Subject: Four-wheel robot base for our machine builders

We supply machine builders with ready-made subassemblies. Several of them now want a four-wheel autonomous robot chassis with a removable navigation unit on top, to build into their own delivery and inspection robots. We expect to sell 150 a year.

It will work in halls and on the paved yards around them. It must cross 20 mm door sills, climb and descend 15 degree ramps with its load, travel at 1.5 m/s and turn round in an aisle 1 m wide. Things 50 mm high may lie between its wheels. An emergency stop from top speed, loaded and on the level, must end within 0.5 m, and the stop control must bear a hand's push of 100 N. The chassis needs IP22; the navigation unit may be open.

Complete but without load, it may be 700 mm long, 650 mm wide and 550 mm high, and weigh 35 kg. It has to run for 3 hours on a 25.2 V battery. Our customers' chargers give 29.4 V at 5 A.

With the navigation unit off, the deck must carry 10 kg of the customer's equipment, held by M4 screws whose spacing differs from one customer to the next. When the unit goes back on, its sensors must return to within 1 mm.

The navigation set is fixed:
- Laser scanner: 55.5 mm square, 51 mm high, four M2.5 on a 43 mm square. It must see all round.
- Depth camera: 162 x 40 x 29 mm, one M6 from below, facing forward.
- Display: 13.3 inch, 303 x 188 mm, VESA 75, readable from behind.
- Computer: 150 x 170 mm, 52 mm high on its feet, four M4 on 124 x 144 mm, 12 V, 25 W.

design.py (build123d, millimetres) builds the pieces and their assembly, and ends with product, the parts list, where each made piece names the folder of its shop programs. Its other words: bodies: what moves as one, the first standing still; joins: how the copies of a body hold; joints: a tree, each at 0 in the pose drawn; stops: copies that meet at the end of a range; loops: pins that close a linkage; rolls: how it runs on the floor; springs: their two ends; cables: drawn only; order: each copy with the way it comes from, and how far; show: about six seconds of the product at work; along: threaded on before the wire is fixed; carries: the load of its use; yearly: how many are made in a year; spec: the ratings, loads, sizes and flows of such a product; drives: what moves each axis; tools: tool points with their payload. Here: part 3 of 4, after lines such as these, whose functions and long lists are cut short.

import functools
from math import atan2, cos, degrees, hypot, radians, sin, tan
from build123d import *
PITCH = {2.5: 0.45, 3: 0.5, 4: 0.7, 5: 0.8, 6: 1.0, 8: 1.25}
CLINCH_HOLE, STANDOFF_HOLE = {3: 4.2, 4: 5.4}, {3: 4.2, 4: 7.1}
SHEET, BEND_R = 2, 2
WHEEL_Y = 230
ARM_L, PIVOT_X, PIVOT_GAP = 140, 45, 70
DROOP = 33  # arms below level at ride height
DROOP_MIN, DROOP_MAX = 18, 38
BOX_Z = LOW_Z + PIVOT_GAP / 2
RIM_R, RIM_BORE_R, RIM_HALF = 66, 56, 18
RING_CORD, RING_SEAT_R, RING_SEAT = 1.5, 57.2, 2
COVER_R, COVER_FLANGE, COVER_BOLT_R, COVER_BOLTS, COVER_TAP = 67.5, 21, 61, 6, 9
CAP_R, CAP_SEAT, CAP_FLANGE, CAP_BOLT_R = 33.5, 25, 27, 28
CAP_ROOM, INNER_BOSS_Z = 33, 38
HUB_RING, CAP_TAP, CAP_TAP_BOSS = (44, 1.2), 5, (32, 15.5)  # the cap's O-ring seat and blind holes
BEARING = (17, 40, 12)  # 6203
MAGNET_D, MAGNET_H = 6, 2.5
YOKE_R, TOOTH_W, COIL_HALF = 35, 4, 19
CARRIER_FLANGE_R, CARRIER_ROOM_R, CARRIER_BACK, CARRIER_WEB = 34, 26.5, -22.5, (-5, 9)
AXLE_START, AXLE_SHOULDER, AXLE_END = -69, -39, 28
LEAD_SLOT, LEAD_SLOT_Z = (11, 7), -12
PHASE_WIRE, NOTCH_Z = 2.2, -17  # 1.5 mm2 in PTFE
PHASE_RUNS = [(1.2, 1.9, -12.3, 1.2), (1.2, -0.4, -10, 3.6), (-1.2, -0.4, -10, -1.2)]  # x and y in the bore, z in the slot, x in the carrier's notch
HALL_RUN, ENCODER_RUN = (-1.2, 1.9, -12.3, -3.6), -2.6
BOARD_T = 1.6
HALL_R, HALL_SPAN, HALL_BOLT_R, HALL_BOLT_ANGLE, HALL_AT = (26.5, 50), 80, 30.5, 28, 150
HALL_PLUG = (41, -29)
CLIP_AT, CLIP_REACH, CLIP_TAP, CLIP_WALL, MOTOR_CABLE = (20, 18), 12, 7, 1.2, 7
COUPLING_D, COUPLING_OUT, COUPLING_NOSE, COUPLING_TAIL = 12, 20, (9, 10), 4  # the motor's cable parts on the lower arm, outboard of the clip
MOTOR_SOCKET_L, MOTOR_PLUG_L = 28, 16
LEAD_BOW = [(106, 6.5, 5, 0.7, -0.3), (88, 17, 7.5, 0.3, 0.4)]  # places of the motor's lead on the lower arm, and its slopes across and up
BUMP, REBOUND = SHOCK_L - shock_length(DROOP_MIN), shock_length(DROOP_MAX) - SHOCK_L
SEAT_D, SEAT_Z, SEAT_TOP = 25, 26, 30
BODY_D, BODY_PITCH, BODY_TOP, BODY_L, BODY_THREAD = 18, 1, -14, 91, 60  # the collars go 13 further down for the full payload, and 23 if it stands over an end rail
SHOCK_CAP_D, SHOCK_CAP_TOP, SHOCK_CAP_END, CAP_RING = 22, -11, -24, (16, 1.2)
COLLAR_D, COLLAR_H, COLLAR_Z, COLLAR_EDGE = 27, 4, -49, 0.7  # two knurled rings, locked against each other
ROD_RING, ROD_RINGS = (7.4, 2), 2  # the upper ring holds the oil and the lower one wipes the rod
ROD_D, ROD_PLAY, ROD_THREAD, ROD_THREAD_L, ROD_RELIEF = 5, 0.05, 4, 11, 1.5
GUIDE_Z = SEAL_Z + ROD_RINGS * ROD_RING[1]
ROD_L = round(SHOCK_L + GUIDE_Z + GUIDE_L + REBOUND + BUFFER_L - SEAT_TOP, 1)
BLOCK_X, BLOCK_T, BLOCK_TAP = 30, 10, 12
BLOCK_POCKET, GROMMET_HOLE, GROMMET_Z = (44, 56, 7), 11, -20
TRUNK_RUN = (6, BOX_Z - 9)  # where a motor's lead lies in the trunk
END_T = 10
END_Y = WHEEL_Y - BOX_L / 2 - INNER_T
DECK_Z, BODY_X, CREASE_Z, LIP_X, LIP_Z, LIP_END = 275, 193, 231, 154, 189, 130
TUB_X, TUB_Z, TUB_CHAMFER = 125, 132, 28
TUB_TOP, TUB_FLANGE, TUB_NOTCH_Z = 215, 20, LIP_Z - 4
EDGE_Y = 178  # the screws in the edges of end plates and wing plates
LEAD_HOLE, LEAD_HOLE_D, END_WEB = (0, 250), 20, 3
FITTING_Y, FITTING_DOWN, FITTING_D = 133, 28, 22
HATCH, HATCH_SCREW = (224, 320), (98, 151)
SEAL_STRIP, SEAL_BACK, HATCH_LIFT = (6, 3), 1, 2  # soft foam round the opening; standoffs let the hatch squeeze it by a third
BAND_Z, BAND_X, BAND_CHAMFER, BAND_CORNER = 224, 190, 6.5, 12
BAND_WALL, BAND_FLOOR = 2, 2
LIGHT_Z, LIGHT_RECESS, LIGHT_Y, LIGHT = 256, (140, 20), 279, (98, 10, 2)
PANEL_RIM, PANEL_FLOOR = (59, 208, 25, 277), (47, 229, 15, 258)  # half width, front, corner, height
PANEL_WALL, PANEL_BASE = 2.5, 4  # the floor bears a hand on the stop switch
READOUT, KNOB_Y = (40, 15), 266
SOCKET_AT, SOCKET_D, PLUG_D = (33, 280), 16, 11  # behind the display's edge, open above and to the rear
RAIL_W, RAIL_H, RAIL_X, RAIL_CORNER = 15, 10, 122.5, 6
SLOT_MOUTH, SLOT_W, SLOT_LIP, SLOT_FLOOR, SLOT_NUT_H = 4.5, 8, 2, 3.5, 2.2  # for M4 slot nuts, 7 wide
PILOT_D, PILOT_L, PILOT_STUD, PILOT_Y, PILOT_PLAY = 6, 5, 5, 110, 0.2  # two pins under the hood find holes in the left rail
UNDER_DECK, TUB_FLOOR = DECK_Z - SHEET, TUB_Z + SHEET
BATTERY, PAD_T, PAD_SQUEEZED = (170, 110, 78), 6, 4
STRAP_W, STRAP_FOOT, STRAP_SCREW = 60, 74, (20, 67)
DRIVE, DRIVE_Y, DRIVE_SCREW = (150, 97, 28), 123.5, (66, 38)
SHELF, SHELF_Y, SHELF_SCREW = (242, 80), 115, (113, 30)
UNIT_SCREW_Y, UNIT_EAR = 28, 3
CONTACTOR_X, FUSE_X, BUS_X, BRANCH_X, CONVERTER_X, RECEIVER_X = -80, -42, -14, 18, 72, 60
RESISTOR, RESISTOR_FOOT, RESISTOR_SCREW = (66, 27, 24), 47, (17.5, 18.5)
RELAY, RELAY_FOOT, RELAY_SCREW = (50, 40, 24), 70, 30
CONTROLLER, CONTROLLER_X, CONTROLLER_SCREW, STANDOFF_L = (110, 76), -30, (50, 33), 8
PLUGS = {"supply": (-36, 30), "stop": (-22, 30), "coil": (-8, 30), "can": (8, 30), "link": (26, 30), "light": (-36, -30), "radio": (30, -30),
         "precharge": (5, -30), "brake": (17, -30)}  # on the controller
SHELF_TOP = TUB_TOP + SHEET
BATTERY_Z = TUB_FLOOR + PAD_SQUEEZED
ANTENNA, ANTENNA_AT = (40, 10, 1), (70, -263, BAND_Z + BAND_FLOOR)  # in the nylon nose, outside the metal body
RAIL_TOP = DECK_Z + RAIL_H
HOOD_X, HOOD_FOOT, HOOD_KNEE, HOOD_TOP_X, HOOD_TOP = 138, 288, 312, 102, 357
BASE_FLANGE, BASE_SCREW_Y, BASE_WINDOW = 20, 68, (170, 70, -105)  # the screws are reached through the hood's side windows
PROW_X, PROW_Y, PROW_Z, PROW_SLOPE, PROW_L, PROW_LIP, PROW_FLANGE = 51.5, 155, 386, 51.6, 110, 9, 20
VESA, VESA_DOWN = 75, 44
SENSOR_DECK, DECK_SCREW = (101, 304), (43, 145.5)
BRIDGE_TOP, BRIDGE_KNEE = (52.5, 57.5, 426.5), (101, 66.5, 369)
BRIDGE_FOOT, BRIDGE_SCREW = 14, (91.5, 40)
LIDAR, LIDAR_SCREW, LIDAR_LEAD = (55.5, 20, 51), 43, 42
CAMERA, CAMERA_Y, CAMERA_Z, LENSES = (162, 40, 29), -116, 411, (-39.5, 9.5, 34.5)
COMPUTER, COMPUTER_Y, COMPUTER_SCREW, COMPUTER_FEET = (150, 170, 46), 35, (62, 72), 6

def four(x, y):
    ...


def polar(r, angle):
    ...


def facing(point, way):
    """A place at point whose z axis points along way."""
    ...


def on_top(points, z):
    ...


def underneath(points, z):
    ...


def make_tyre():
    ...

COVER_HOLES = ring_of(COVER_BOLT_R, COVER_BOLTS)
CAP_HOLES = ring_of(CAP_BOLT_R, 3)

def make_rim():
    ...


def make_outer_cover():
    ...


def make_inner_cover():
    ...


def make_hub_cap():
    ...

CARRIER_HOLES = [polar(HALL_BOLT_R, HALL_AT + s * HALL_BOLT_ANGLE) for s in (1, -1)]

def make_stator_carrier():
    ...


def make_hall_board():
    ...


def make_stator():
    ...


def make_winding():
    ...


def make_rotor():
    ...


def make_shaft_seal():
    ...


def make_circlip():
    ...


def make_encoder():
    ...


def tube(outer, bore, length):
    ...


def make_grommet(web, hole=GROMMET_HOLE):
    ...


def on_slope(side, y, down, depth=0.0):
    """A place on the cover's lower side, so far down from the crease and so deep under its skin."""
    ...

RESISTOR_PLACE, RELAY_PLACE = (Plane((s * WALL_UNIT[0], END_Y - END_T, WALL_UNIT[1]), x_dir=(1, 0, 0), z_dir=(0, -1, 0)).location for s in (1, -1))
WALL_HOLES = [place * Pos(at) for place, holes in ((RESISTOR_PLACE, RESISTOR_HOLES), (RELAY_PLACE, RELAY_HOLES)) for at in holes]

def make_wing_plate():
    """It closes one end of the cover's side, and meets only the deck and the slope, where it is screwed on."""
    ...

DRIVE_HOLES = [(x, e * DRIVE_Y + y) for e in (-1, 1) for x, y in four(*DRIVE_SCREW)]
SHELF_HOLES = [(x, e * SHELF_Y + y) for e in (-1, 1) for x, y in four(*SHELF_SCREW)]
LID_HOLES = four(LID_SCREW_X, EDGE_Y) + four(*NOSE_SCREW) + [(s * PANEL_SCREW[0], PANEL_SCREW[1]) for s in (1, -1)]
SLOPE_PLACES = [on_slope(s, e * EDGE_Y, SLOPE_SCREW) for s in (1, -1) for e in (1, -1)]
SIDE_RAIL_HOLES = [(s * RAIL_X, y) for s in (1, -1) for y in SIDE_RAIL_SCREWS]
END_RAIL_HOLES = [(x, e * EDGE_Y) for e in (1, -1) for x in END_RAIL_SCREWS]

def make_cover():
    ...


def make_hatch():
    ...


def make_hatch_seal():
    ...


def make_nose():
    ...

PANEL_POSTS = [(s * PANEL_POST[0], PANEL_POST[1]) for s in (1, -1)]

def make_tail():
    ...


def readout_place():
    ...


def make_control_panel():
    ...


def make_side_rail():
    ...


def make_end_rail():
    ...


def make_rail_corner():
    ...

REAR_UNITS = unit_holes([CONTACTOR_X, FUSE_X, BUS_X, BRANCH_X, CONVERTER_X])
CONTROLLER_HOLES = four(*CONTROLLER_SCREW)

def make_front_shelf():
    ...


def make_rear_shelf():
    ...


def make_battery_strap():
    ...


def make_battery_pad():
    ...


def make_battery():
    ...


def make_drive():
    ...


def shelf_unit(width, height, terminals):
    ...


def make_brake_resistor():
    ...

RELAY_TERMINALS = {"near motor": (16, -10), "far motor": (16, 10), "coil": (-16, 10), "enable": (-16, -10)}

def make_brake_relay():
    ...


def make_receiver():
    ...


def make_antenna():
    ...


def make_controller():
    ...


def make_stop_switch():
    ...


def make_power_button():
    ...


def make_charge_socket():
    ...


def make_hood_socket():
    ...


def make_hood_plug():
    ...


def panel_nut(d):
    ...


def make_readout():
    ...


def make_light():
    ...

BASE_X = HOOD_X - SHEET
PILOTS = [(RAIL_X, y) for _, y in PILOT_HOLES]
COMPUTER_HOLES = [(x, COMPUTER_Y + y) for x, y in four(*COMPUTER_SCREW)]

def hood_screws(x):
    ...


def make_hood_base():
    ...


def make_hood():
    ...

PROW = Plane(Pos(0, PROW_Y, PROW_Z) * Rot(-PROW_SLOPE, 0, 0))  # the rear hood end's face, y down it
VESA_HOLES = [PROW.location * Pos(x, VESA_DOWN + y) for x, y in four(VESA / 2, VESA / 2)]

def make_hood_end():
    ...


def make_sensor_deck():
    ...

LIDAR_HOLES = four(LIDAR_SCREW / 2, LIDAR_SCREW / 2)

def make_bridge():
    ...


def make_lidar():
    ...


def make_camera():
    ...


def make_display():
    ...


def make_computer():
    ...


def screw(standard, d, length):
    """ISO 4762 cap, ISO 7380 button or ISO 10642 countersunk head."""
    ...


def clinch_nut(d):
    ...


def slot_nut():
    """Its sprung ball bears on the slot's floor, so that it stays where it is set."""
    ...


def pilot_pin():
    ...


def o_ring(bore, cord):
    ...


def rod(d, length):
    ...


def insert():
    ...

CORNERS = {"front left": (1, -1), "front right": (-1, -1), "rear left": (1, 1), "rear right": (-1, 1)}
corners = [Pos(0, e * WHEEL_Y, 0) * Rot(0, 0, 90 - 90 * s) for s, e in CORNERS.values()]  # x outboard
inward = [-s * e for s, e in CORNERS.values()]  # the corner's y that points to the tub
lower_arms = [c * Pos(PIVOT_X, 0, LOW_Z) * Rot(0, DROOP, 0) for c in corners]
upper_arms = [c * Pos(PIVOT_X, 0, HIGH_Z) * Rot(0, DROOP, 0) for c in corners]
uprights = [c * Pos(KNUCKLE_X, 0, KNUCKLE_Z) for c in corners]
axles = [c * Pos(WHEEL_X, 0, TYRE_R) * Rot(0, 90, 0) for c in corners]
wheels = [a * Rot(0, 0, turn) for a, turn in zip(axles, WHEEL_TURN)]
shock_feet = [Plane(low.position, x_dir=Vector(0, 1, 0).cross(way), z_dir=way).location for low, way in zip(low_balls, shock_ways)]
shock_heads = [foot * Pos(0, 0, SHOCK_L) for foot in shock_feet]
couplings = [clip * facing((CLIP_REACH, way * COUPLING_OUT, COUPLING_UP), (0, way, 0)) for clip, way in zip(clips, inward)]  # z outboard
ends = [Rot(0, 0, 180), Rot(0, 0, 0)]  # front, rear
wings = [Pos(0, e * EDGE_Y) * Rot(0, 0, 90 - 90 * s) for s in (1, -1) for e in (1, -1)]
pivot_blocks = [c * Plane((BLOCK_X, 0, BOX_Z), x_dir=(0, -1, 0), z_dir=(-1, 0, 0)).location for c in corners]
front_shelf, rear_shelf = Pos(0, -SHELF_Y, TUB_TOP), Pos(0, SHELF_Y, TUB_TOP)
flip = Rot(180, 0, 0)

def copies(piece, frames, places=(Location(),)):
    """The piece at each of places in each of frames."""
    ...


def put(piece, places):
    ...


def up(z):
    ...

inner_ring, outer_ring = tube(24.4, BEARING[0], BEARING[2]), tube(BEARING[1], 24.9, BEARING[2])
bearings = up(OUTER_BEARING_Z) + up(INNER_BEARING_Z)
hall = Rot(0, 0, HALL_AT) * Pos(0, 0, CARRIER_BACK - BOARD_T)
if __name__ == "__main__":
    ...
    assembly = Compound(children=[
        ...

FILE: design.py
        *put(make_stator_carrier(), axles),  # Stator carrier
        *put(make_stator(), axles),  # Stator
        *put(make_winding(), axles),  # Winding
        *copies(make_hall_board(), axles, [hall]),  # Hall board
        *copies(screw("ISO7380", 2.5, 6), axles, underneath(CARRIER_HOLES, CARRIER_BACK - BOARD_T)),  # Hall screw
        *copies(inner_ring, axles, bearings),  # Bearing inner ring
        *copies(make_circlip(), axles, up(CAP_SEAT)),  # Circlip
        *copies(make_encoder(), axles, up(AXLE_END)),  # Encoder
        # hub motors: what turns
        *put(make_tyre(), wheels),  # Tyre
        *put(make_rim(), wheels),  # Rim
        *put(make_rotor(), wheels),  # Rotor
        *put(make_outer_cover(), wheels),  # Outer cover
        *copies(make_inner_cover(), wheels, [flip]),  # Inner cover
        *copies(o_ring(2 * RIM_BORE_R, RING_CORD), wheels, up(RIM_HALF - RING_SEAT / 2) + up(RING_SEAT / 2 - RIM_HALF)),  # Cover seal
        *copies(screw("ISO7380", 4, 10), wheels, on_top(COVER_HOLES, COVER_FLANGE) + underneath(COVER_HOLES, -COVER_FLANGE)),  # Cover screw
        *copies(outer_ring, wheels, bearings),  # Bearing outer ring
        *copies(make_shaft_seal(), wheels, up(-INNER_BOSS_Z)),  # Shaft seal
        *copies(o_ring(BEARING[1], RING_CORD), wheels, up(CAP_SEAT - HUB_RING[1] / 2)),  # Hub cap seal
        *put(make_hub_cap(), wheels),  # Hub cap
        *copies(rod(MAGNET_D, MAGNET_H), wheels, up(CAP_ROOM)),  # Encoder magnet
        *copies(screw("ISO7380", 3, 6), wheels, on_top(CAP_HOLES, CAP_FLANGE)),  # Hub cap screw
        # power and control
        *copies(make_drive(), ends, [Pos(0, DRIVE_Y, TUB_FLOOR)]),  # Drive
        *put(screw("ISO7380", 4, 8), underneath(DRIVE_HOLES, TUB_Z)),  # Drive screw
        *copies(make_brake_resistor(), ends, [RESISTOR_PLACE]),  # Brake resistor
        *copies(make_brake_relay(), ends, [RELAY_PLACE]),  # Brake relay
        *copies(screw("ISO4762", 3, 8), ends, [hole * Pos(0, 0, UNIT_EAR) for hole in WALL_HOLES]),  # Wall screw
        Pos(0, 0, TUB_FLOOR) * make_battery_pad(),  # Battery pad-1
        Pos(0, 0, BATTERY_Z) * make_battery(),  # Battery-1
        Pos(0, 0, TUB_FLOOR) * make_battery_strap(),  # Battery strap-1
        *put(clinch_nut(4), underneath(four(*STRAP_SCREW), TUB_Z) + underneath(SHELF_HOLES, TUB_TOP - SHEET)),  # Tub nut
        *put(screw("ISO4762", 4, 6), on_top(four(*STRAP_SCREW), TUB_FLOOR + SHEET)),  # Strap screw
        front_shelf * make_front_shelf(),  # Front shelf-1
        rear_shelf * make_rear_shelf(),  # Rear shelf-1
        *put(screw("ISO4762", 4, 8), on_top(SHELF_HOLES, SHELF_TOP)),  # Shelf screw
        *copies(clinch_nut(4), [rear_shelf], underneath(REAR_UNITS, 0)),  # Shelf nut
        *copies(screw("ISO4762", 4, 8), [rear_shelf], on_top(REAR_UNITS, SHEET + UNIT_EAR)),  # Unit screw
        rear_shelf * Pos(CONTACTOR_X, 0, SHEET) * shelf_unit(40, 30, [(0, -14), (0, 14), (-13, 0)]),  # Contactor-1
        rear_shelf * Pos(FUSE_X, 0, SHEET) * shelf_unit(24, 18, [(0, -14), (0, 14)]),  # Fuse-1
        rear_shelf * Pos(BUS_X, 0, SHEET) * shelf_unit(20, 12, [(0, -14), (0, 0), (0, 14)]),  # Return bar-1
        rear_shelf * Pos(BRANCH_X, 0, SHEET) * shelf_unit(28, 24, [(x, y) for x in (-8, 8) for y in (-14, 0, 14)]),  # Branch fuses-1
        rear_shelf * Pos(CONVERTER_X, 0, SHEET) * shelf_unit(64, 20, [(-20, 14), (-20, 0), (20, -14), (20, 14)]),  # Converter-1
        front_shelf * Pos(RECEIVER_X, 0, SHEET) * make_receiver(),  # Receiver-1
        Pos(ANTENNA_AT) * make_antenna(),  # Antenna-1
        *copies(tube(STANDOFF_HOLE[3], 3, STANDOFF_L), [front_shelf * Pos(CONTROLLER_X, 0)], on_top(CONTROLLER_HOLES, 0)),  # Standoff
        front_shelf * Pos(CONTROLLER_X, 0, STANDOFF_L) * make_controller(),  # Controller-1
        *copies(screw("ISO7380", 3, 6), [front_shelf * Pos(CONTROLLER_X, 0)], on_top(CONTROLLER_HOLES, STANDOFF_L + BOARD_T)),  # Board screw
        # body
        Location() * make_cover(),  # Cover-1
        *put(make_wing_plate(), wings),  # Wing plate
        *put(screw("ISO7380", 3, 8), on_top(LID_HOLES, DECK_Z) + SLOPE_PLACES),  # Lid screw
        *put(clinch_nut(3), underneath(SIDE_RAIL_HOLES, UNDER_DECK)),  # Rail nut
        *put(tube(STANDOFF_HOLE[4], 4, SHEET + HATCH_LIFT), on_top(four(*HATCH_SCREW), UNDER_DECK)),  # Hatch nut
        Pos(0, 0, DECK_Z) * make_hatch_seal(),  # Hatch seal-1
        Pos(0, 0, DECK_Z + HATCH_LIFT) * make_hatch(),  # Hatch-1
        *put(screw("ISO4762", 4, 8), on_top(four(*HATCH_SCREW), DECK_Z + HATCH_LIFT + SHEET)),  # Hatch screw
        ends[0] * make_nose(),  # Nose-1
        facing((0, -LIGHT_Y, LIGHT_Z), (0, -1, 0)) * Rot(0, 0, 90) * make_light(),  # Light-1
        ends[1] * make_tail(),  # Tail-1
        Location() * make_control_panel(),  # Control panel-1
        *put(insert(), on_top(LID_HOLES[4:], UNDER_DECK) + underneath(PANEL_POSTS, BAND_Z + BAND_FLOOR)),  # Insert
        *put(screw("ISO7380", 3, 8), underneath(PANEL_POSTS, BAND_Z)),  # Panel screw
        readout_place() * make_readout(),  # Readout-1
        Pos(0, KNOB_Y, PANEL_FLOOR[3]) * make_stop_switch(),  # Stop switch-1
        Pos(*SOCKET_AT, PANEL_FLOOR[3]) * make_hood_socket(),  # Hood socket-1
        Pos(*SOCKET_AT, PANEL_FLOOR[3]) * make_hood_plug(),  # Hood plug-1
        on_slope(1, FITTING_Y, FITTING_DOWN) * make_power_button(),  # Power button-1
        on_slope(-1, FITTING_Y, FITTING_DOWN) * make_charge_socket(),  # Charge socket-1
        *put(panel_nut(FITTING_D), [Pos(0, KNOB_Y, PANEL_FLOOR[3] - PANEL_BASE) * flip] + [on_slope(s, FITTING_Y, FITTING_DOWN, SHEET) * flip for s in (1, -1)]),  # Fitting nut
        Pos(*SOCKET_AT, PANEL_FLOOR[3] - PANEL_BASE) * flip * panel_nut(SOCKET_D),  # Socket nut-1
        *put(make_side_rail(), on_top([(RAIL_X, 0), (-RAIL_X, 0)], DECK_Z)),  # Side rail
        *copies(make_end_rail(), ends, [Pos(0, EDGE_Y, DECK_Z) * Rot(0, 0, 90)]),  # End rail
        *put(make_rail_corner(), [Pos(x, y, DECK_Z) * Rot(0, 0, turn) for (x, y), turn in zip(four(RAIL_X, EDGE_Y), (0, -90, 90, 180))]),  # Rail corner
        *put(screw("ISO10642", 3, 12), on_top(SIDE_RAIL_HOLES + END_RAIL_HOLES, DECK_Z + SLOT_FLOOR)),  # Rail screw
        *put(screw("ISO10642", 3, 16), on_top(four(RAIL_X, EDGE_Y), RAIL_TOP - SLOT_LIP)),  # Corner screw
        # sensor hood
        *put(slot_nut(), on_top(four(RAIL_X, BASE_SCREW_Y), RAIL_TOP - SLOT_LIP - SLOT_NUT_H)),  # Slot nut
        Location() * make_hood_base(),  # Hood base-1
        *put(clinch_nut(3), on_top(PILOTS, RAIL_TOP + SHEET)),  # Pilot nut
        *put(pilot_pin(), on_top(PILOTS, RAIL_TOP)),  # Pilot pin
        *put(screw("ISO7380", 4, 8), on_top(four(RAIL_X, BASE_SCREW_Y), RAIL_TOP + SHEET)),  # Base screw
        *copies(clinch_nut(4), hood_screws(BASE_X - SHEET), [flip]),  # Base nut
        Pos(0, COMPUTER_Y, RAIL_TOP + SHEET) * make_computer(),  # Computer-1
        *put(screw("ISO7380", 4, 8), underneath(COMPUTER_HOLES, RAIL_TOP)),  # Computer screw
        Location() * make_hood(),  # Hood-1
        *put(make_hood_end(), ends),  # Hood end
        *put(screw("ISO4762", 4, 10), hood_screws(HOOD_X + SHEET)),  # Hood screw
        Pos(0, 0, PROW_Z) * make_sensor_deck(),  # Sensor deck-1
        *put(clinch_nut(4), underneath(four(*DECK_SCREW), PROW_Z - SHEET)),  # Deck nut
        *put(screw("ISO4762", 4, 6), on_top(four(*DECK_SCREW), PROW_Z + SHEET)),  # Deck screw

        Pos(0, CAMERA_Y, CAMERA_Z) * make_camera(),  # Camera-1
        Pos(0, CAMERA_Y, PROW_Z) * flip * screw("ISO7380", 6, 8),  # Camera screw-1
        Location() * make_bridge(),  # Bridge-1
        *put(clinch_nut(3), on_top(four(*BRIDGE_SCREW), HOOD_TOP + SHEET)),  # Bridge nut
        *put(screw("ISO7380", 3, 6), underneath(four(*BRIDGE_SCREW), HOOD_TOP - SHEET)),  # Bridge screw
        Pos(0, LIDAR_LEAD, BRIDGE_TOP[2] - SHEET) * make_grommet(SHEET),  # Lidar grommet-1
        Pos(0, 0, BRIDGE_TOP[2]) * make_lidar(),  # Lidar-1
        *put(screw("ISO7380", 2.5, 6), underneath(LIDAR_HOLES, BRIDGE_TOP[2] - SHEET)),  # Lidar screw
        PROW.location * Pos(0, VESA_DOWN) * make_display(),  # Display-1
        *copies(screw("ISO7380", 4, 8), VESA_HOLES, [Pos(0, 0, -SHEET) * flip]),  # Display screw
    ])


# ================================================================ the product
ALU, BENT, BLACK, WHITE, BRIGHT, DARK = "aluminium 6061-T6", "aluminium 5052-H32", "#1b1b1d paint", "#f1f1f1 paint", "stainless steel", "blackened steel"
BLACK_PLASTIC, ANODISED = "#161617 plastic", "#1b1b1d anodised"
MADE = {
    "Tub": (BENT, BLACK), "End plate": (ALU, ANODISED), "Inner bulkhead": (ALU, ANODISED), "Outer bulkhead": (ALU, ANODISED), "Pivot block": (ALU, ANODISED), "Belly plate": (BENT, BLACK), "Shock tower": (ALU, ANODISED),
    "Inner pin": ("stainless steel 420", BRIGHT), "Outer pin": ("stainless steel 420", BRIGHT), "Lower arm": (ALU, ANODISED), "Upper arm": (ALU, ANODISED), "Upright": (ALU, ANODISED),
    "Short spacer": ("acetal (POM)", BLACK_PLASTIC), "Long spacer": ("acetal (POM)", BLACK_PLASTIC), "Rod end": (ALU, "#1f5fc4 anodised"), "Shock rod": ("stainless steel 303", BRIGHT), "Piston": ("brass C360", "brass"), "Spring": ("stainless steel 304", "chrome"),
    "Shock body": (ALU, "aluminium"), "Shock cap": (ALU, "#1f5fc4 anodised"), "Collar": (ALU, "#b3301c anodised"), "Rod guide": ("brass C360", "brass"),
    "Axle": ("steel C45", DARK), "Stator carrier": (ALU, "aluminium"), "Hall board": ("FR4", "green plastic"), "Tyre": ("rubber NR", "black rubber"), "Rim": (ALU, "aluminium"),
    "Outer cover": (ALU, ANODISED), "Inner cover": (ALU, ANODISED), "Hub cap": (ALU, ANODISED),
    "Battery pad": ("foam", "dark grey foam"), "Battery strap": (BENT, "aluminium"), "Front shelf": (BENT, "aluminium"), "Rear shelf": (BENT, "aluminium"), "Controller": ("FR4", "green plastic"),
    "Cover": (BENT, WHITE), "Wing plate": (ALU, ANODISED), "Hatch": (BENT, WHITE), "Nose": ("PA12", BLACK_PLASTIC), "Tail": ("PA12", BLACK_PLASTIC), "Control panel": ("PA12", BLACK_PLASTIC),
    "Side rail": ("aluminium 6063-T6", ANODISED), "End rail": ("aluminium 6063-T6", ANODISED), "Rail corner": (ALU, ANODISED),
    "Hood base": (BENT, BLACK), "Hood": (BENT, BLACK), "Hood end": (BENT, BLACK), "Sensor deck": (BENT, BLACK), "Bridge": (BENT, BLACK),
}
# Every thread in wheels, wishbones, bulkheads and tub, and the shock's rod, takes medium threadlocker; it is not listed under joins
DARK_SCREWS = {
    "Tub screw": "ISO7380 M4x10", "Box bolt": "ISO4762 M5x25", "Bulkhead screw": "ISO10642 M5x16", "Inner pin screw": "ISO10642 M4x12", "Belly screw": "ISO7380 M3x8", "Tower screw": "ISO4762 M4x20",
    "Shock bolt": "ISO4762 M5x40", "Pin lock": "ISO4026 M3x3", "Outer pin screw": "ISO7380 M4x8", "Axle screw": "ISO4026 M8x16", "Clip screw": "ISO7380 M3x8", "Hall screw": "ISO7380 M2.5x6", "Drive screw": "ISO7380 M4x8",
    "Wall screw": "ISO4762 M3x8", "Strap screw": "ISO4762 M4x6", "Shelf screw": "ISO4762 M4x8", "Unit screw": "ISO4762 M4x8", "Board screw": "ISO7380 M3x6", "Lid screw": "ISO7380 M3x8", "Hatch screw": "ISO4762 M4x8",
    "Panel screw": "ISO7380 M3x8", "Rail screw": "ISO10642 M3x12", "Corner screw": "ISO10642 M3x16", "Base screw": "ISO7380 M4x8", "Computer screw": "ISO7380 M4x8",
    "Hood screw": "ISO4762 M4x10", "Deck screw": "ISO4762 M4x6", "Camera screw": "ISO7380 M6x8", "Bridge screw": "ISO7380 M3x6", "Lidar screw": "ISO7380 M2.5x6", "Display screw": "ISO7380 M4x8",
}
BRIGHT_SCREWS = {"Cover screw": "ISO7380 M4x10", "Hub cap screw": "ISO7380 M3x6"}
STANDARD = {
    "Shock bolt nut": "ISO7040 M5", "Piston nut": "ISO10511 M4", "Shock pin": "ISO2338 5x70", "Dowel": "ISO2338 4x24", "Insert": "INSERT M3x6", "Standoff": "STANDOFF M3x8",
    "Tub nut": "CLINCH M4", "Shelf nut": "CLINCH M4", "Hatch nut": "STANDOFF M4x4", "Base nut": "CLINCH M4", "Deck nut": "CLINCH M4", "Rail nut": "CLINCH M3", "Bridge nut": "CLINCH M3", "Pilot nut": "CLINCH M3",
    "Rod seal": "ORING 5x1.5", "Cap seal": "ORING 13x1.5", "Cover seal": "ORING 112x1.5", "Hub cap seal": "ORING 40x1.5", "Bearing inner ring": "BEARING 6203", "Bearing outer ring": "BEARING 6203",
    "Encoder magnet": "MAGNET 6x2.5",  # magnetised across its diameter
}


def thread(d, start, end, at=(0, 0), male=False, pitch=None):
    return {"male": male, "d": d, "pitch": pitch or PITCH[d], "from": [*at, start], "to": [*at, end]}


def unit(name, material, grams, finish=BLACK_PLASTIC, **more):
    return {"bought": name, "material": material, "grams": grams, "finish": finish, **more}


BUSH = unit("flanged polymer plain bush 6x8x10", "acetal (POM)", 0.4, "dark grey plastic")
EYE_BEARING = "spherical plain bearing GE5-PW 5x13x8, PTFE-lined"
STATOR = "frameless outer-rotor BLDC stator 101x28, 27 slots, 24 V 200 W"
BOUGHT = {
    "Lower bush": BUSH, "Upper bush": BUSH, "Upright bush": BUSH,
    "Grommet": unit("cable grommet 8 for an 11 hole", "rubber EPDM", 0.5, "black rubber"),
    "Lidar grommet": unit("cable grommet 8 for an 11 hole in 2 sheet", "rubber EPDM", 0.5, "black rubber"),
    "Lead grommet": unit("cable grommet 17 for a 20 hole in 10 plate", "rubber EPDM", 1.6, "black rubber"),
    "Axle grommet": unit("cable grommet sleeve 7 for an 8 bore, 12 long", "silicone", 0.2, "black rubber"),
    "Lead bush": unit("oval cable bush 11x7", "silicone", 0.2, "black rubber"),
    "Eye ball": unit(EYE_BEARING, "bearing steel 100Cr6", 3.5, "chrome"),
    "Eye ring": unit(EYE_BEARING, "brass C360", 2.3, "brass"),
    "Cable clip": unit("nylon P-clip 12", "PA6", 0.8),
    "Motor socket": unit("keyed overmoulded hub-motor cable socket, 3 x 30 A and 7 signal contacts, IP66", "PVC", 9),
    "Motor plug": unit("keyed overmoulded hub-motor cable plug, 3 x 30 A and 7 signal contacts, IP66", "PVC", 7),
    "Bumper": unit("shock bump stop 5x12", "rubber NBR", 2, "black rubber"),
    "Rebound buffer": unit("polyurethane rebound buffer 5x8.5x5, 90 Shore A", "TPU", 0.2, "black rubber"),
    "Key": unit("parallel key DIN 6885 A 6x6x14", "steel C45", 3.5, "steel"),
    "Stub key": unit("low parallel key DIN 6885-3 A 5x3x22", "steel C45", 2.5, "steel"),
    "Hatch seal": unit("self-adhesive soft closed-cell EPDM foam strip 6x3", "foam", 3, "dark grey foam"),
    "Circlip": unit("circlip DIN 471 17x1", "spring steel", 0.8, DARK, flexible=True),
    "Shaft seal": unit("lip seal DIN 3760 17x28x6", "rubber NBR", 4, "black rubber"),
    "Stator": unit(STATOR, "electrical steel M400-50A", 630, "steel"),
    "Winding": unit(STATOR, "copper", 330, "copper"),
    "Rotor": unit("frameless outer-rotor BLDC rotor ring 112x28, 30 NdFeB magnets", "mild steel S235", 345, "nickel"),
    "Encoder": unit("on-axis magnetic encoder 12 bit 5 V, hollow stem", "PBT-GF30", 3),
    "Drive": unit("dual-channel BLDC servo drive 24 V, 2 x 15 A, 30 A peak, CAN, enable input and brake chopper", "aluminium 6063-T6", 430, BLACK, threads=[thread(4, 0, 8, at) for at in four(*DRIVE_SCREW)]),
    "Battery": unit("lithium battery 7S6P 25.2 V 15.6 Ah with protection board (BMS) and thermistor", "ABS V0", 2500, "#2456a8 plastic"),
    "Contactor": unit("DC contactor 100 A with auxiliary contact, coil 12 V 3 W", "PBT-GF30 V0", 160),
    "Fuse": unit("MIDI fuse 40 A 32 V in its holder", "PBT-GF30 V0", 40),
    "Return bar": unit("bus bar 100 A, three studs", "PBT-GF30 V0", 45),
    "Branch fuses": unit("blade fuse block 32 V, three separate circuits: 5 A, 7.5 A, 4 A", "PBT-GF30 V0", 45),
    "Converter": unit("DC-DC converter 24 V to 12 V 10 A", "aluminium A380", 200, "aluminium"),
    "Brake resistor": unit("aluminium-clad braking resistor 3.3 ohm 100 W", "aluminium 6063-T6", 115, "gold"),
    "Brake relay": unit("power relay, four normally closed contacts 30 A and a normally open auxiliary contact, coil 12 V 3.6 W", "PBT-GF30 V0", 110),
    "Receiver": unit("2.4 GHz radio receiver 5 V, serial output", "ABS", 15),
    "Antenna": unit("self-adhesive 2.4 GHz antenna 40x10 with coaxial lead", "PET", 1),
    "Light": unit("COB LED bar 12 V 2 W 98x10", "aluminium 1050-H14", 5, "#d6dc55 plastic"),
    "Readout": unit("snap-in battery voltmeter 8-30 V", "ABS", 10, "#9a9da0 plastic"),
    "Stop switch": unit("stop switch 22 mm, push to latch and turn to release, normally closed, 24 V 3 A, IP65 with panel seal", "PA6-GF30", 40, threads=[thread(FITTING_D, 0, -24, male=True, pitch=1)]),
    "Power button": unit("latching push button 22 mm, 30 V 5 A", "PA6-GF30", 20, threads=[thread(FITTING_D, 0, -20, male=True, pitch=1)]),
    "Charge socket": unit("charging socket 22 mm, 29.4 V 5 A, with dust cap", "PA6-GF30", 18, threads=[thread(FITTING_D, 0, -20, male=True, pitch=1)]),
    "Hood socket": unit("keyed push-pull panel socket M16x1, 6 pins, 5 A, IP65 with panel seal", "zinc", 12, threads=[thread(SOCKET_D, 0, -14, male=True, pitch=1)]),
    "Hood plug": unit("keyed push-pull right-angle plug, 6 pins, 5 A", "zinc", 10),
    "Fitting nut": unit("panel nut M22x1", "brass C360", 4, "nickel", threads=[thread(FITTING_D, 0, 3, pitch=1)]),
    "Socket nut": unit("panel nut M16x1", "brass C360", 3, "nickel", threads=[thread(SOCKET_D, 0, 3, pitch=1)]),
    "Slot nut": unit("T-slot nut M4 with sprung ball, 7x14", "mild steel S235", 1.6, "zinc steel", threads=[thread(4, 0, SLOT_NUT_H)]),
    "Pilot pin": unit("tapered locating pin 6x5 with M3 stud and hexagon socket", "stainless steel 303", 1.2, BRIGHT, threads=[thread(3, 0, PILOT_STUD, male=True)]),
    "Computer": unit("fanless embedded computer 12 V 25 W", "aluminium 6063-T6", 950, BLACK, threads=[thread(4, 0, 8, at) for at in four(*COMPUTER_SCREW)]),
    "Camera": unit("structured-light depth camera, USB 5 V 2.4 W", "ABS", 300, inside="#3c3f44 plastic", threads=[thread(6, PROW_Z + SHEET - CAMERA_Z, PROW_Z + SHEET - CAMERA_Z + 8)]),
    "Lidar": unit("360 degree 2D lidar 10 Hz, USB 5 V 2 W", "PC", 105, threads=[thread(2.5, 0, 6, at) for at in LIDAR_HOLES]),
    "Display": unit("13.3 inch display, VESA 75, USB-C 8 W", "ABS", 700, threads=[thread(4, 0, 8, at) for at in four(VESA / 2, VESA / 2)]),
}
pieces = {name: {"folder": name.lower().replace(" ", "_"), "material": material, "finish": finish} for name, (material, finish) in MADE.items()}
pieces |= {name: {"bought": size, "finish": finish} for screws, finish in ((DARK_SCREWS, DARK), (BRIGHT_SCREWS, BRIGHT)) for name, size in screws.items()}
pieces |= {name: {"bought": size} for name, size in STANDARD.items()} | BOUGHT

THREADS = {
    "Shock body": [thread(BODY_D, BODY_TOP, BODY_TOP - BODY_THREAD, male=True, pitch=BODY_PITCH)],
    "Shock cap": [thread(BODY_D, SHOCK_CAP_END, BODY_TOP - 2 * BODY_PITCH, pitch=BODY_PITCH)],
    "Collar": [thread(BODY_D, 0, COLLAR_H, pitch=BODY_PITCH)],
    "Rod end": [thread(ROD_THREAD, SEAT_TOP, SEAT_TOP - ROD_THREAD_L - 1.5)],
    "Shock rod": [thread(ROD_THREAD, -ROD_RELIEF, -ROD_THREAD_L, male=True), thread(ROD_THREAD, ROD_L + ROD_RELIEF, ROD_L + ROD_THREAD_L, male=True)],
}
for name, planned in THREADS.items():
    pieces[name]["threads"] = planned

X, Y, Z = Vector(1, 0, 0), Vector(0, 1, 0), Vector(0, 0, 1)


def nth(name, k=0, each=1):
    """The copies of a piece in the k-th set of so many."""
    return [f"{name}-{k * each + i + 1}" for i in range(each)]


def spot(frame, *point):
    return (frame * Pos(*point)).position


def way_of(frame, *way):
    return spot(frame, *way) - frame.position


def step(names, way=None, travel=40):
    return {"put": list(names)} if way is None else {"put": list(names), "from": way, "travel": travel}


def by_path(names, *moves):
    return {"put": list(names), "path": list(moves)}


def group(name, *steps):
    return {"group": name, "steps": list(steps)}


def fit(name, way, travel):
    return step(["@" + name], way, travel)


def pair(names, way, travel=40):
    """Copies that come from the two sides in turn."""
    return [step(names[::2], way, travel), step(names[1::2], -way, travel)]


def lead(d, *through, finish="black rubber"):
    """A cable; a point is (place, way) on the frame or (body, place, way)."""
    return {"d": d, "finish": finish, "through": [list(p) if isinstance(p[0], str) else ["frame", *p] for p in through]}


SWING = [DROOP - DROOP_MAX, DROOP - DROOP_MIN]  # from full droop to full bump
bodies, joins, joints, loops, stops, springs, drives, cables, order = {"frame": ["Tub-1"]}, [], [], [], [], [], [], [], []

for k, (corner, (side, end)) in enumerate(CORNERS.items()):
    def one(name):
        return f"{name}-{k + 1}"

    def some(*names, each=1):
        return [copy for name in names for copy in nth(name, k, each)]

    lower, upper, upright, wheel, shock, plunger = (f"{corner} {part}" for part in ("lower arm", "upper arm", "upright", "wheel", "shock", "shock rod"))
    lower_pin, upper_pin = one("Outer pin"), f"Outer pin-{k + 5}"
    low_eye, top_eye = some("Eye ball", "Eye ring"), nth("Eye ball", k + 4) + nth("Eye ring", k + 4)
    lower_screws, upper_screws = nth("Outer pin screw", k, 2), nth("Outer pin screw", k + 4, 2)
    collars, rod_seals = some("Collar", each=2), some("Rod seal", each=ROD_RINGS)
    inner_rings, outer_rings, seals, cover_screws = some("Bearing inner ring", each=2), some("Bearing outer ring", each=2), some("Cover seal", each=2), some("Cover screw", each=12)
    bodies[lower] = some("Lower arm", "Cable clip", "Clip screw", "Motor socket", "Motor plug", "Shock pin", "Pin lock", "Short spacer", "Long spacer", "Eye ball") + some("Lower bush", each=2) + [lower_pin, *lower_screws]
    bodies[upper] = some("Upper arm") + some("Upper bush", each=2) + [upper_pin, *upper_screws]
    bodies[upright] = some("Upright", "Axle", "Key", "Stub key", "Lead bush", "Axle grommet", "Stator carrier", "Stator", "Winding", "Hall board", "Circlip", "Encoder") + some("Upright bush", each=4) + some("Axle screw", "Hall screw", each=2) + inner_rings
    bodies[wheel] = some("Rim", "Tyre", "Rotor", "Outer cover", "Inner cover", "Shaft seal", "Hub cap seal", "Hub cap", "Encoder magnet") + some("Hub cap screw", each=3) + outer_rings + seals + cover_screws
    bodies[shock] = some("Shock body", "Shock cap", "Rod guide", "Cap seal") + rod_seals + collars + top_eye[1:]
    bodies[plunger] = some("Shock rod", "Rod end", "Bumper", "Rebound buffer", "Piston", "Piston nut", "Spring", "Eye ring")  # the spring lies between rod end and collar and is fast to neither

    # Stator and bearing outer rings are pressed in with retaining compound, which holds them when the hub is hot or cold
    # Bushes, lip seal, bumper and buffer are sold tight and drawn at their seats' size; the tyre is stretched on and keyed by its ribs
    for host, held in (("Lower arm", some("Lower bush", each=2)), ("Upper arm", some("Upper bush", each=2)), ("Upright", some("Upright bush", each=4)), ("Axle", some("Stator carrier") + inner_rings[:1]),
                       ("Stator carrier", some("Stator")), ("Rim", some("Tyre")), ("Outer cover", outer_rings[:1]), ("Inner cover", outer_rings[1:] + some("Shaft seal")), ("Shock body", some("Rod guide")),
                       ("Rod end", low_eye[1:]), ("Shock cap", top_eye[1:]), ("Shock rod", some("Bumper", "Rebound buffer")), ("Motor socket", some("Motor plug"))):
        joins += [[copy, one(host), "press"] for copy in held]
    joins += [[one("Rotor"), one("Rim"), "glue"], [one("Encoder"), one("Axle"), "glue"], [one("Lead bush"), one("Axle"), "glue"], [one("Encoder magnet"), one("Hub cap"), "glue"]]
    joins += [[one("Axle grommet"), one("Axle"), "glue"], [one("Circlip"), one("Axle"), "snap"], [one("Grommet"), one("Pivot block"), "snap"], [one("Motor socket"), one("Cable clip"), "clamp"]]

    rise, out, across_arm = -side * Y, side * X, side * Y
    along_coupling, over_arm, along_shock, across_eye = way_of(couplings[k], 0, 0, 1), way_of(lower_arms[k], 0, 0, 1), way_of(shock_feet[k], 0, 0, 1), way_of(shock_feet[k], 0, 1, 0)
    # The load moves these joints and the coil spring holds them against it; an eye tilts 13 degrees at most, of which 9 are used
    joints += [
        {"name": f"{corner} suspension", "type": "hinge", "on": "frame", "moves": lower, "at": lower_arms[k].position, "axis": rise, "range": SWING, "holds_by": "load"},
        {"name": f"{corner} lower outer pivot", "type": "hinge", "on": lower, "moves": upright, "at": uprights[k].position, "axis": -rise, "range": SWING, "holds_by": "load"},
        {"name": f"{corner} upper inner pivot", "type": "hinge", "on": "frame", "moves": upper, "at": upper_arms[k].position, "axis": rise, "range": SWING, "holds_by": "load"},
        {"name": f"{corner} shock eye", "type": "ball", "on": "frame", "moves": shock, "at": shock_heads[k].position, "axis": along_shock},
        {"name": f"{corner} shock stroke", "type": "slide", "on": shock, "moves": plunger, "at": spot(shock_heads[k], 0, 0, GUIDE_Z), "axis": along_shock, "range": [-REBOUND, BUMP], "holds_by": "load"},
        {"name": wheel, "type": "hinge", "on": upright, "moves": wheel, "at": axles[k].position, "axis": X},
    ]
    loops += [{"between": [upper, upright], "at": spot(uprights[k], 0, 0, PIVOT_GAP), "axis": rise}, {"between": [plunger, lower], "type": "ball", "at": shock_feet[k].position, "axis": rise}]
    # Both stops are soft: each is met at its end of the range, and a hard knock squeezes it further
    stops += [{"joint": f"{corner} suspension", "at": SWING[0], "between": some("Rebound buffer", "Rod guide")}, {"joint": f"{corner} suspension", "at": SWING[1], "between": some("Bumper", "Shock body")}]
    springs.append({"copy": one("Spring"), "from": [plunger, spot(shock_feet[k], 0, 0, SEAT_Z)], "to": [shock, spot(shock_heads[k], 0, 0, COLLAR_Z)]})
    drives.append({"joint": wheel, "by": some("Stator", "Rotor"), "rated": 5, "peak": 15, "speed": 1350, "brake": False})

    # The motor's own lead ends in a plug, which passes bearing, seal and upright. It stands 73 free of the axle, and bows over the long spacer with slack for full bump.
    # The chassis lead starts at the socket on the lower arm, and slides in its grommet. Its crimped contacts are threaded through grommet and bulkhead while the box is open, and click into the drive's keyed plug before the shelves go on.
    to_tub, radial = inward[k], way_of(axles[k], 0, 1, 0)
    bow = [(lower, spot(lower_arms[k], x, to_tub * y, z), way_of(lower_arms[k], -1, to_tub * dy, dz)) for x, y, z, dy, dz in LEAD_BOW]
    cables.append(lead(MOTOR_CABLE, *[(upright, spot(axles[k], 0, 0, z), -out) for z in (AXLE_SHOULDER, AXLE_START)], *bow, (lower, spot(couplings[k], 0, 0, MOTOR_PLUG_L + COUPLING_TAIL), -along_coupling)))
    cables.append(lead(MOTOR_CABLE, (lower, spot(couplings[k], 0, 0, -MOTOR_SOCKET_L - COUPLING_TAIL), -along_coupling), (spot(pivot_blocks[k], 0, GROMMET_Z, BLOCK_T / 2 - BLOCK_POCKET[2] - 1), -out),
                       (spot(corners[k], 14, 8 * to_tub, BOX_Z + GROMMET_Z + 2), way_of(corners[k], -1, to_tub, 0.3)), ((side * TRUNK_RUN[0], end * END_Y, TRUNK_RUN[1]), -end * Y),
                       ((side * 26, end * (DRIVE_Y + 2), TUB_FLOOR + DRIVE[2] + 6), -end * Y)))

    def into_hub(d, x, y, z, fanned, *last):
        """Along the axle's bore, out of its slot and through the carrier's notch."""
        points = [((x, y, AXLE_SHOULDER), out), ((x, y, LEAD_SLOT_Z - LEAD_SLOT[0] / 2 - 0.5), out), ((x, 9, z), radial), ((fanned, 25, NOTCH_Z), radial), *last]
        return lead(d, *[(upright, spot(axles[k], *at), way) for at, way in points])

    cables += [into_hub(PHASE_WIRE, *run, ((run[3], YOKE_R + 0.5, NOTCH_Z), radial)) for run in PHASE_RUNS]
    cables.append(into_hub(2, *HALL_RUN, ((HALL_RUN[3], CARRIER_FLANGE_R, CARRIER_BACK + 2), way_of(axles[k], -0.3, 1, -0.3)), ((*polar(HALL_PLUG[0], HALL_AT + HALL_PLUG[1]), CARRIER_BACK + 1), way_of(axles[k], -1, -0.2, 0))))
    cables.append(lead(2, *[(upright, spot(axles[k], 0, y, z), out) for y, z in ((ENCODER_RUN, AXLE_SHOULDER), (ENCODER_RUN, 0), (0, AXLE_END - 8), (0, AXLE_END))]))

    # The inner bearing slides on by hand and the lip seal follows it; the outer bearing is pressed on by a sleeve on its inner ring, up to the axle's shoulder.
    # The rod end is tightened against a socket on the piston's nut, through the open body; spring, collars and cap follow from the top.
    # The motor goes into the loose upright, where its plug has a straight way out, and is plugged in while the upright still swings on its lower pin.
    order += [
        group(f"{corner} inner cover", step(some("Inner cover")), step([inner_rings[1], outer_rings[1]], out), step(seals[1:], out)),
        group(f"{corner} outer cover", step(some("Outer cover")), step([inner_rings[0], outer_rings[0]], out), step(seals[:1], -out)),
        group(f"{corner} rim", step(some("Rim")), step(some("Rotor"), out), step(some("Tyre"), out, 60)),
        group(f"{corner} hub cap", step(some("Hub cap")), step(some("Encoder magnet"), -out)),
        group(f"{corner} motor", step(some("Axle")), step(some("Key", "Lead bush"), radial), step(some("Axle grommet"), -out), step(some("Stator carrier"), out, 60), step(some("Stator", "Winding"), out, 60), step(some("Hall board"), -out, 60), step(some("Hall screw", each=2), -out, 60),
              fit(f"{corner} inner cover", -out, 70), step(some("Shaft seal"), -out, 50), step(some("Stub key"), -radial, 90), fit(f"{corner} rim", out, 70), step(cover_screws[6:], -out, 70), fit(f"{corner} outer cover", out, 40), step(cover_screws[:6], out), step(some("Circlip"), out),
              step(some("Encoder"), out), step(some("Hub cap seal"), out), fit(f"{corner} hub cap", out, 30), step(some("Hub cap screw", each=3), out)),
        group(f"{corner} plunger", step(some("Shock rod")), step(some("Rebound buffer"), -along_shock, 120), step(some("Piston"), along_shock), step(some("Piston nut"), along_shock)),
        group(f"{corner} shock cap", step(some("Shock cap")), step(top_eye, across_eye), step(some("Cap seal"), -along_shock)),
        group(f"{corner} rod end", step(some("Rod end")), step(low_eye, across_eye)),
        group(f"{corner} damper", step(some("Shock body")), *[step([seal], along_shock, 100) for seal in rod_seals], step(some("Rod guide"), along_shock, 100), fit(f"{corner} plunger", along_shock, 150),
              step(some("Bumper"), -along_shock), fit(f"{corner} rod end", -along_shock, 40), step(some("Spring"), along_shock, 140), *[step([collar], along_shock, 50) for collar in collars], fit(f"{corner} shock cap", along_shock, 30)),
        group(f"{corner} socket", step(some("Motor socket")), step(some("Cable clip"), -along_coupling)),
        group(f"{corner} knuckle", step(some("Upright")), *pair(some("Upright bush", each=4), across_arm), fit(f"{corner} motor", out, 120), step(some("Axle screw", each=2), across_arm)),
        group(f"{corner} top arm", step(some("Upper arm")), *pair(some("Upper bush", each=2), across_arm)),
        group(f"{corner} corner", step(some("Lower arm")), *pair(some("Lower bush", each=2), across_arm), fit(f"{corner} socket", over_arm, 40), step(some("Clip screw"), over_arm), fit(f"{corner} damper", along_shock, 120),
              step(some("Short spacer", "Long spacer"), -over_arm, 60), step(some("Shock pin"), across_arm, 90), step(some("Pin lock"), -over_arm),
              fit(f"{corner} knuckle", out, 50), step([lower_pin], across_arm, 90), *pair(lower_screws, across_arm), by_path(some("Motor plug"), 12 * along_coupling, -60 * end * Y),
              by_path([f"@{corner} top arm"], 20 * (along_shock - along_shock.Y * Y), 140 * along_shock), step([upper_pin], across_arm, 90), *pair(upper_screws, across_arm)),
        group(f"{corner} block", step(some("Pivot block")), step(some("Grommet"), out)),
    ]

for j, (name, away) in enumerate((("front", -Y), ("rear", Y))):
    joins += [[dowel, f"Inner bulkhead-{j + 1}", "press"] for dowel in nth("Dowel", j, 4)]
    order.append(group(f"{name} bulkhead", step(nth("Inner bulkhead", j)), step(nth("Dowel", j, 4), away)))
    order.append(group(
        f"{name} axle", step(nth("End plate", j)), step(nth("Lead grommet", j) + nth("Brake resistor", j) + nth("Brake relay", j), -away), step(nth("Wall screw", j, 6), -away, 50),
        fit(f"{name} bulkhead", away, 40), fit(f"{name} left block", away, 40), fit(f"{name} right block", away, 40), step(nth("Box bolt", j, 4), -away), step(nth("Inner pin", j, 4), away, 100),
        fit(f"{name} left corner", away, 100), fit(f"{name} right corner", away, 100), step(nth("Outer bulkhead", j), away), step(nth("Bulkhead screw", j, 4) + nth("Inner pin screw", j, 4), away),
        step(nth("Belly plate", j), -Z, 90), step(nth("Belly screw", j, 4), -Z, 90), step(nth("Shock tower", j), Z, 60), step(nth("Tower screw", j, 4), Z, 70), step(nth("Shock bolt", j, 2), away, 70),
        by_path(nth("Shock bolt nut", j, 2), -12 * away, 60 * Z)))

FITTINGS = [(on_slope(s, FITTING_Y, FITTING_DOWN), name, f"Fitting nut-{n}") for s, name, n in ((1, "Power button-1", 2), (-1, "Charge socket-1", 3))]
RAIL_NUTS, SLOT_NUTS, INSERTS, LID_SCREWS = nth("Rail nut", 0, 6), nth("Slot nut", 0, 4), nth("Insert", 0, 8), nth("Lid screw", 0, 14)
order += [
    group("tub", step(["Tub-1"]), step(nth("Tub nut", 0, 4), -Z), *[by_path(nth("Tub nut", 2 + n, 2), -5 * Z, 30 * (1 if n % 2 else -1) * X, 40 * Z) for n in range(4)],
          step(nth("Drive", 0, 2), Z, 100), step(nth("Drive screw", 0, 8), -Z)),
    group("front shelf", step(["Front shelf-1"]), step(nth("Standoff", 0, 4), -Z), step(["Controller-1", "Receiver-1"], Z), step(nth("Board screw", 0, 4), Z)),
    group("rear shelf", step(["Rear shelf-1"]), step(nth("Shelf nut", 0, 10), -Z), step(["Contactor-1", "Fuse-1", "Return bar-1", "Branch fuses-1", "Converter-1"], Z, 50), step(nth("Unit screw", 0, 10), Z, 60)),
    group("cover", step(["Cover-1"]), step(nth("Hatch nut", 0, 4) + RAIL_NUTS, -Z, 100),
          *[move for place, name, nut in FITTINGS for move in (step([name], way_of(place, 0, 0, 1), 60), by_path([nut], way_of(place, 0, 0, -22), 80 * Y))],
          *[by_path([f"Wing plate-{n + 1}"], way_of(wing, -6, 0, 0), wing.position.normalized() * 130) for n, wing in enumerate(wings)], step(LID_SCREWS[:4], Z),
          *[step([name], way_of(place, 0, 0, 1), 30) for name, place in zip(LID_SCREWS[10:], SLOPE_PLACES)], step(["Hatch seal-1"], Z)),
    group("nose", step(["Nose-1"]), step(INSERTS[1:4:2], Z), step(["Light-1"], -Y), step(["Antenna-1"], Z, 60)),
    group("panel", step(["Control panel-1"]), step(INSERTS[4:6], Z), step(INSERTS[6:], -Z), step(["Readout-1"], way_of(readout_place(), 0, 0, 1), 50), step(["Stop switch-1", "Hood socket-1"], Z, 60), step(["Fitting nut-1", "Socket nut-1"], -Z, 50)),
    group("tail", step(["Tail-1"]), step(INSERTS[0:4:2], Z), fit("panel", Z, 70), step(nth("Panel screw", 0, 2), -Z)),
    *[group(f"rail {n + 1}", step(nth("Side rail", n)), *pair(SLOT_NUTS[2 * n:2 * n + 2], Y, 120)) for n in range(2)],
    group("hood base", step(["Hood base-1"]), *[by_path(nth("Base nut", n, 2), (10 if n else -10) * X, 40 * Z) for n in range(2)], step(["Computer-1", *nth("Pilot nut", 0, 2)], Z), step(nth("Computer screw", 0, 4) + nth("Pilot pin", 0, 2), -Z)),
    group("bridge", step(["Bridge-1"]), *[by_path(nth("Bridge nut", 0, 4)[n::2], 3 * Z, (-50 if n else 50) * Y) for n in range(2)], step(["Lidar-1", "Lidar grommet-1"], Z), step(nth("Lidar screw", 0, 4), -Z, 90)),
    group("camera", step(["Sensor deck-1"]), step(["Camera-1"], Z), step(["Camera screw-1"], -Z)),
    group("prow", step(["Hood end-1"]), step(nth("Deck nut", 0, 4)[1::2], -Z, 120), fit("camera", Z, 30), step(nth("Deck screw", 0, 4)[1::2], Z, 60)),
    group("stern", step(["Hood end-2"]), step(nth("Deck nut", 0, 4)[::2], -Z, 120)),
    group("hood top", step(["Hood-1"]), fit("bridge", Z, 30), step(nth("Bridge screw", 0, 4), -Z, 90), fit("prow", -Y, 320), fit("stern", Y, 60), step(nth("Deck screw", 0, 4)[::2], Z, 110),
          step(["Display-1"], PROW.z_dir, 120), step(nth("Display screw", 0, 4), -PROW.z_dir, 180)),
    group("hood", step(["@hood base"]), fit("hood top", Z, 120), step(nth("Hood screw", 0, 2), X), step(nth("Hood screw", 1, 2), -X)),
    step(["@tub"]), fit("front axle", -Y, 40), fit("rear axle", Y, 40), step(nth("Tub screw", 0, 6), -Z, 90),
    fit("front shelf", Z, 80), fit("rear shelf", Z, 80), step(nth("Shelf screw", 0, 8), Z, 80), fit("cover", Z, 130),
    fit("rail 1", Z, 30), fit("rail 2", Z, 30), step(nth("End rail", 0, 2), Z), step(nth("Rail corner", 0, 4), Z), step(nth("Rail screw", 0, 10) + nth("Corner screw", 0, 4), Z),
    fit("nose", -Y, 150), fit("tail", Y, 150), step(LID_SCREWS[4:10], Z),
    step(["Battery pad-1"], Z, 160), step(["Battery-1"], Z, 160), step(["Battery strap-1"], Z, 160), step(nth("Strap screw", 0, 4), Z, 160),
    step(["Hatch-1"], Z), step(nth("Hatch screw", 0, 4), Z), fit("hood", Z, 40), step(nth("Base screw", 0, 4), Z, 200), step(["Hood plug-1"], Z),
]

# Nuts and standoffs are clinched into the sheet, and the inserts are melted into the nylon
for host, held in (("Tub-1", nth("Tub nut", 0, 12)), ("Front shelf-1", nth("Standoff", 0, 4)), ("Rear shelf-1", nth("Shelf nut", 0, 10)), ("Cover-1", nth("Hatch nut", 0, 4) + RAIL_NUTS),
                   ("Hood base-1", nth("Base nut", 0, 4) + nth("Pilot nut", 0, 2)), ("Hood end-1", nth("Deck nut", 0, 4)[1::2]), ("Hood end-2", nth("Deck nut", 0, 4)[::2]), ("Bridge-1", nth("Bridge nut", 0, 4)),
                   ("Nose-1", INSERTS[1:4:2]), ("Tail-1", INSERTS[0:4:2]), ("Control panel-1", INSERTS[4:])):
    joins += [[copy, host, "press"] for copy in held]
joins += [["Lidar grommet-1", "Bridge-1", "snap"], ["Readout-1", "Control panel-1", "snap"], ["Hood plug-1", "Hood socket-1", "snap"], *[[f"Lead grommet-{n}", f"End plate-{n}", "snap"] for n in (1, 2)]]
joins += [["Battery pad-1", "Tub-1", "glue"], ["Hatch seal-1", "Cover-1", "glue"], ["Light-1", "Nose-1", "glue"], ["Antenna-1", "Nose-1", "glue"], ["Receiver-1", "Front shelf-1", "glue"]]  # by adhesive tape, which peels off

# Supply and signals.
#   25.2 V, 40 A: battery > fuse > contactor > both drives, back by the return bar; 6 mm2. Each drive is set to draw 20 A at most, so peak torque is there at low speed only.
#     The charge socket reaches the battery's protection board by the 7.5 A branch fuse, 29.4 V 5 A.
#   25.2 V, 5 A: fuse > 5 A branch fuse > power button > converter, readout, and the controller's precharge relay and 10 ohm resistor, which fill the drives for 0.5 s before the contactor closes.
#   12 V, 5 A: converter > controller (its own 2 A fuse), and > 4 A branch fuse > hood socket > computer.
#   5 V and 3.3 V, 0.3 A: regulators on the controller, for the receiver and its own chips. 5 V USB from the computer: lidar, camera, display.
#   Each motor: one channel of the nearer drive, 10 A for 5 N m and 30 A for 15 N m, by a 7 mm hybrid cable with three phases of 1.5 mm2, Hall lines and encoder lines.
#   Stop, category 1: the controller sees the stop switch open, or the radio's stop, and the drives, still fed, brake from 2 m/s in 0.33 s.
#     About 0.9 s later a relay that only a capacitor holds opens the coils of contactor and brake relays, whatever the program does; the computer stays on.
#     The contactor's auxiliary contact is read before each start, and a welded one bars it.
#   Brake relays: without current each disables its drive and shorts both motors' phases, also after the power button, a blown fuse or a battery trip.
#     There is no holding brake: with its phases shorted (0.33 ohm) the loaded robot creeps at 0.06 m/s on 5 degrees and 0.2 m/s on 15.
#   Braking resistors: one on each drive's chopper. At 30 V they take 545 W, against 471 W of rated torque at top speed, and on the end plates 200 W for good.
#     Downhill the controller holds 1.5 m/s, which returns 171 W at 45 kg on 15 degrees.
#   CAN: controller > front drive > rear drive. The light is switched by the controller.
#   RS-485: controller > hood socket > computer, with a TVS array at the controller's plug. No two plugs on the controller are alike.
RED = "#a01c14 rubber"
TERMINAL_Z = TUB_FLOOR + DRIVE[2] + 6
GAP_Y = (BATTERY[1] / 2 + SHELF_Y - SHELF[1] / 2) / 2  # between battery and shelf
OVER_Z = 258  # where leads cross over the shelves
EDGE_OF_SHELF, LOOM_X = SHELF_Y - SHELF[1] / 2 + 5, 95


def stud(x, y, height, way, leaving=True):
    """The side of a terminal on the rear shelf."""
    return Vector(x, SHELF_Y + y, SHELF_TOP + height + 3) + 4 * way.normalized(), way if leaving else -way


def down_to_drive(x, end):
    """Down the gap beside the battery, and into the drive at that end."""
    return ((x, end * GAP_Y, TUB_TOP - 5), -Z), ((x, end * GAP_Y, TERMINAL_Z + 17), -Z), ((x, end * (DRIVE_Y - 38), TERMINAL_Z), end * Y)


def past_battery(side, out, z):
    """From rear to front along one side of the battery's bay."""
    return [((side * (LOOM_X + out), y, z), -Y) for y in (45, -35)]


def along_shelf(end, z, *xs):
    return [((x, end * EDGE_OF_SHELF, z), (xs[-1] - xs[0]) / abs(xs[-1] - xs[0]) * X) for x in xs]


def from_plug(name):
    x, y = PLUGS[name]
    at = Vector(CONTROLLER_X + x, y - SHELF_Y, TUB_TOP + STANDOFF_L + BOARD_T)
    return (at, Z), (at + 12 * Z, Z)


def backward(points):
    return [(at, -Vector(way)) for at, way in reversed(points)]


def through_end(x, z, end):
    return [((x, end * y, LEAD_HOLE[1] + z), end * Y) for y in (END_Y - END_T - 2, END_Y + 2)]


def behind(place, depth):
    return spot(place, 0, 0, -depth), way_of(place, 0, 0, 1)


def on_relay(end, name):
    place = end * RELAY_PLACE
    return spot(place, *RELAY_TERMINALS[name], RELAY[2] + 6), way_of(place, 0, 0, 1)


def down_to_relay(end):
    """Down the gap beside the battery, and under the shelf to that end's relay coil."""
    points = [((-LOOM_X - 4, GAP_Y + 3, TUB_TOP + 10), (0, 0, -1)), ((-LOOM_X, GAP_Y + 30, TUB_TOP - 17), (0, 1, 0))]
    return [*[(spot(end, *at), way_of(end, *way)) for at, way in points], *backward([on_relay(end, "coil")])]


for end in ends:  # each drive's leads to the units on its end plate
    def run(*points):
        return [(spot(end, *at), way_of(end, *way)) for at, way in points]

    cables += [
        lead(4, (spot(end * RESISTOR_PLACE, -RESISTOR[0] / 2 - 4, 0, 18), way_of(end, 0, -1, 0)), *run(((44, DRIVE_Y + 17, 185), (0.7, -1, -0.4)), ((66, DRIVE_Y - 4, TERMINAL_Z + 6), (0.3, -0.3, -1)))),
        lead(5, on_relay(end, "near motor"), *run(((-53, DRIVE_Y + 2, TERMINAL_Z + 3), (0.3, -1, -0.3)))),
        lead(5, on_relay(end, "far motor"), *run(((-38, DRIVE_Y - 4, 198), (1, 0, 0)), ((20, DRIVE_Y - 4, 196), (1, 0, 0)), ((42, DRIVE_Y - 4, TERMINAL_Z + 6), (0, 0, -1)))),
        lead(3, on_relay(end, "enable"), *run(((-86, DRIVE_Y - 4, 176), (0.5, -1, -0.1)), ((-64, DRIVE_Y - 26, TERMINAL_Z), (0.3, -1, 0)))),
    ]

BATTERY_TOP = BATTERY_Z + BATTERY[2]
COMPUTER_BACK, COMPUTER_FRONT = COMPUTER_Y + COMPUTER[1] / 2, COMPUTER_Y - COMPUTER[1] / 2
under_socket = [((SOCKET_AT[0], SOCKET_AT[1] - 12, 241.5), Y), ((SOCKET_AT[0], SOCKET_AT[1] - 4, 243), Y + 0.4 * Z)]
cables += [
    lead(4.5, ((-62, 30, BATTERY_TOP + 6), Y), stud(FUSE_X, -14, 18, -Y, False), finish=RED),
    lead(4.5, stud(FUSE_X, 14, 18, 0.5 * Z - X), ((FUSE_X - 19, SHELF_Y + 14, 251), -X), stud(CONTACTOR_X, 14, 30, X, False), finish=RED),
    lead(4.5, stud(CONTACTOR_X, -14, 30, -Y), *down_to_drive(-44, 1), finish=RED),
    lead(4.5, stud(CONTACTOR_X, -14, 30, -Y), *along_shelf(1, 246, -55, 70), *past_battery(1, 5, 230), ((66, -GAP_Y, 229), -X), *down_to_drive(44, -1), finish=RED),
    lead(4.5, ((-54, 30, BATTERY_TOP + 6), Y), stud(BUS_X, -14, 12, -Y, False)),
    lead(4.5, stud(BUS_X, -14, 12, -Y), *down_to_drive(-35, 1)),
    lead(4.5, stud(BUS_X, -14, 12, -Y), *along_shelf(1, 232, 8, 66), *past_battery(1, 0, 224), ((58, -GAP_Y, 224), -X), *down_to_drive(35, -1)),
    lead(4.5, stud(FUSE_X, 14, 18, X), stud(BRANCH_X - 8, 14, 24, -X, False), finish=RED),
    lead(3, stud(BRANCH_X + 8, 14, 24, X), ((CONVERTER_X, FITTING_Y + 4, 252), X), ((TUB_X, FITTING_Y + 4, 246), X), behind(FITTINGS[0][0], 20), finish=RED),
    lead(3, stud(CONVERTER_X - 20, 14, 20, X), ((CONVERTER_X + 15, FITTING_Y - 10, 248), X), ((TUB_X, FITTING_Y - 3, 243), X), behind(FITTINGS[0][0], 20), finish=RED),
    lead(3, stud(BUS_X, 0, 12, X + 2 * Z), ((BRANCH_X, SHELF_Y - 7, 254), X), stud(CONVERTER_X - 20, 0, 20, -X, False)),
    lead(4, stud(CONVERTER_X + 20, -14, 20, -Y), *past_battery(1, 10, 238), *along_shelf(-1, OVER_Z - 4, 60, -45), *backward(from_plug("supply"))),
    lead(4, ((58, 18, BATTERY_TOP + 5), Y), stud(BRANCH_X + 8, -14, 24, -Y, False)),
    lead(4, stud(BRANCH_X - 8, -14, 24, -Y), *along_shelf(1, OVER_Z - 4, -12, -100), ((-130, FITTING_Y - 28, 248), Y), behind(FITTINGS[1][0], 20)),
    lead(3, *from_plug("coil"), *along_shelf(-1, OVER_Z - 8, -52, -70), *backward(past_battery(-1, 2, 246)), stud(CONTACTOR_X - 13, 0, 30, -Y, False)),

    lead(3, *from_plug("stop"), *along_shelf(-1, OVER_Z, -66, -78), *backward(past_battery(-1, 8, OVER_Z)), ((-60, SHELF_Y + 12, OVER_Z + 4), 2 * X + Y), *through_end(-5, -3, 1), ((-5, WHEEL_Y, 241), Y), ((-3, KNOB_Y - 10.5, 239), Y)),
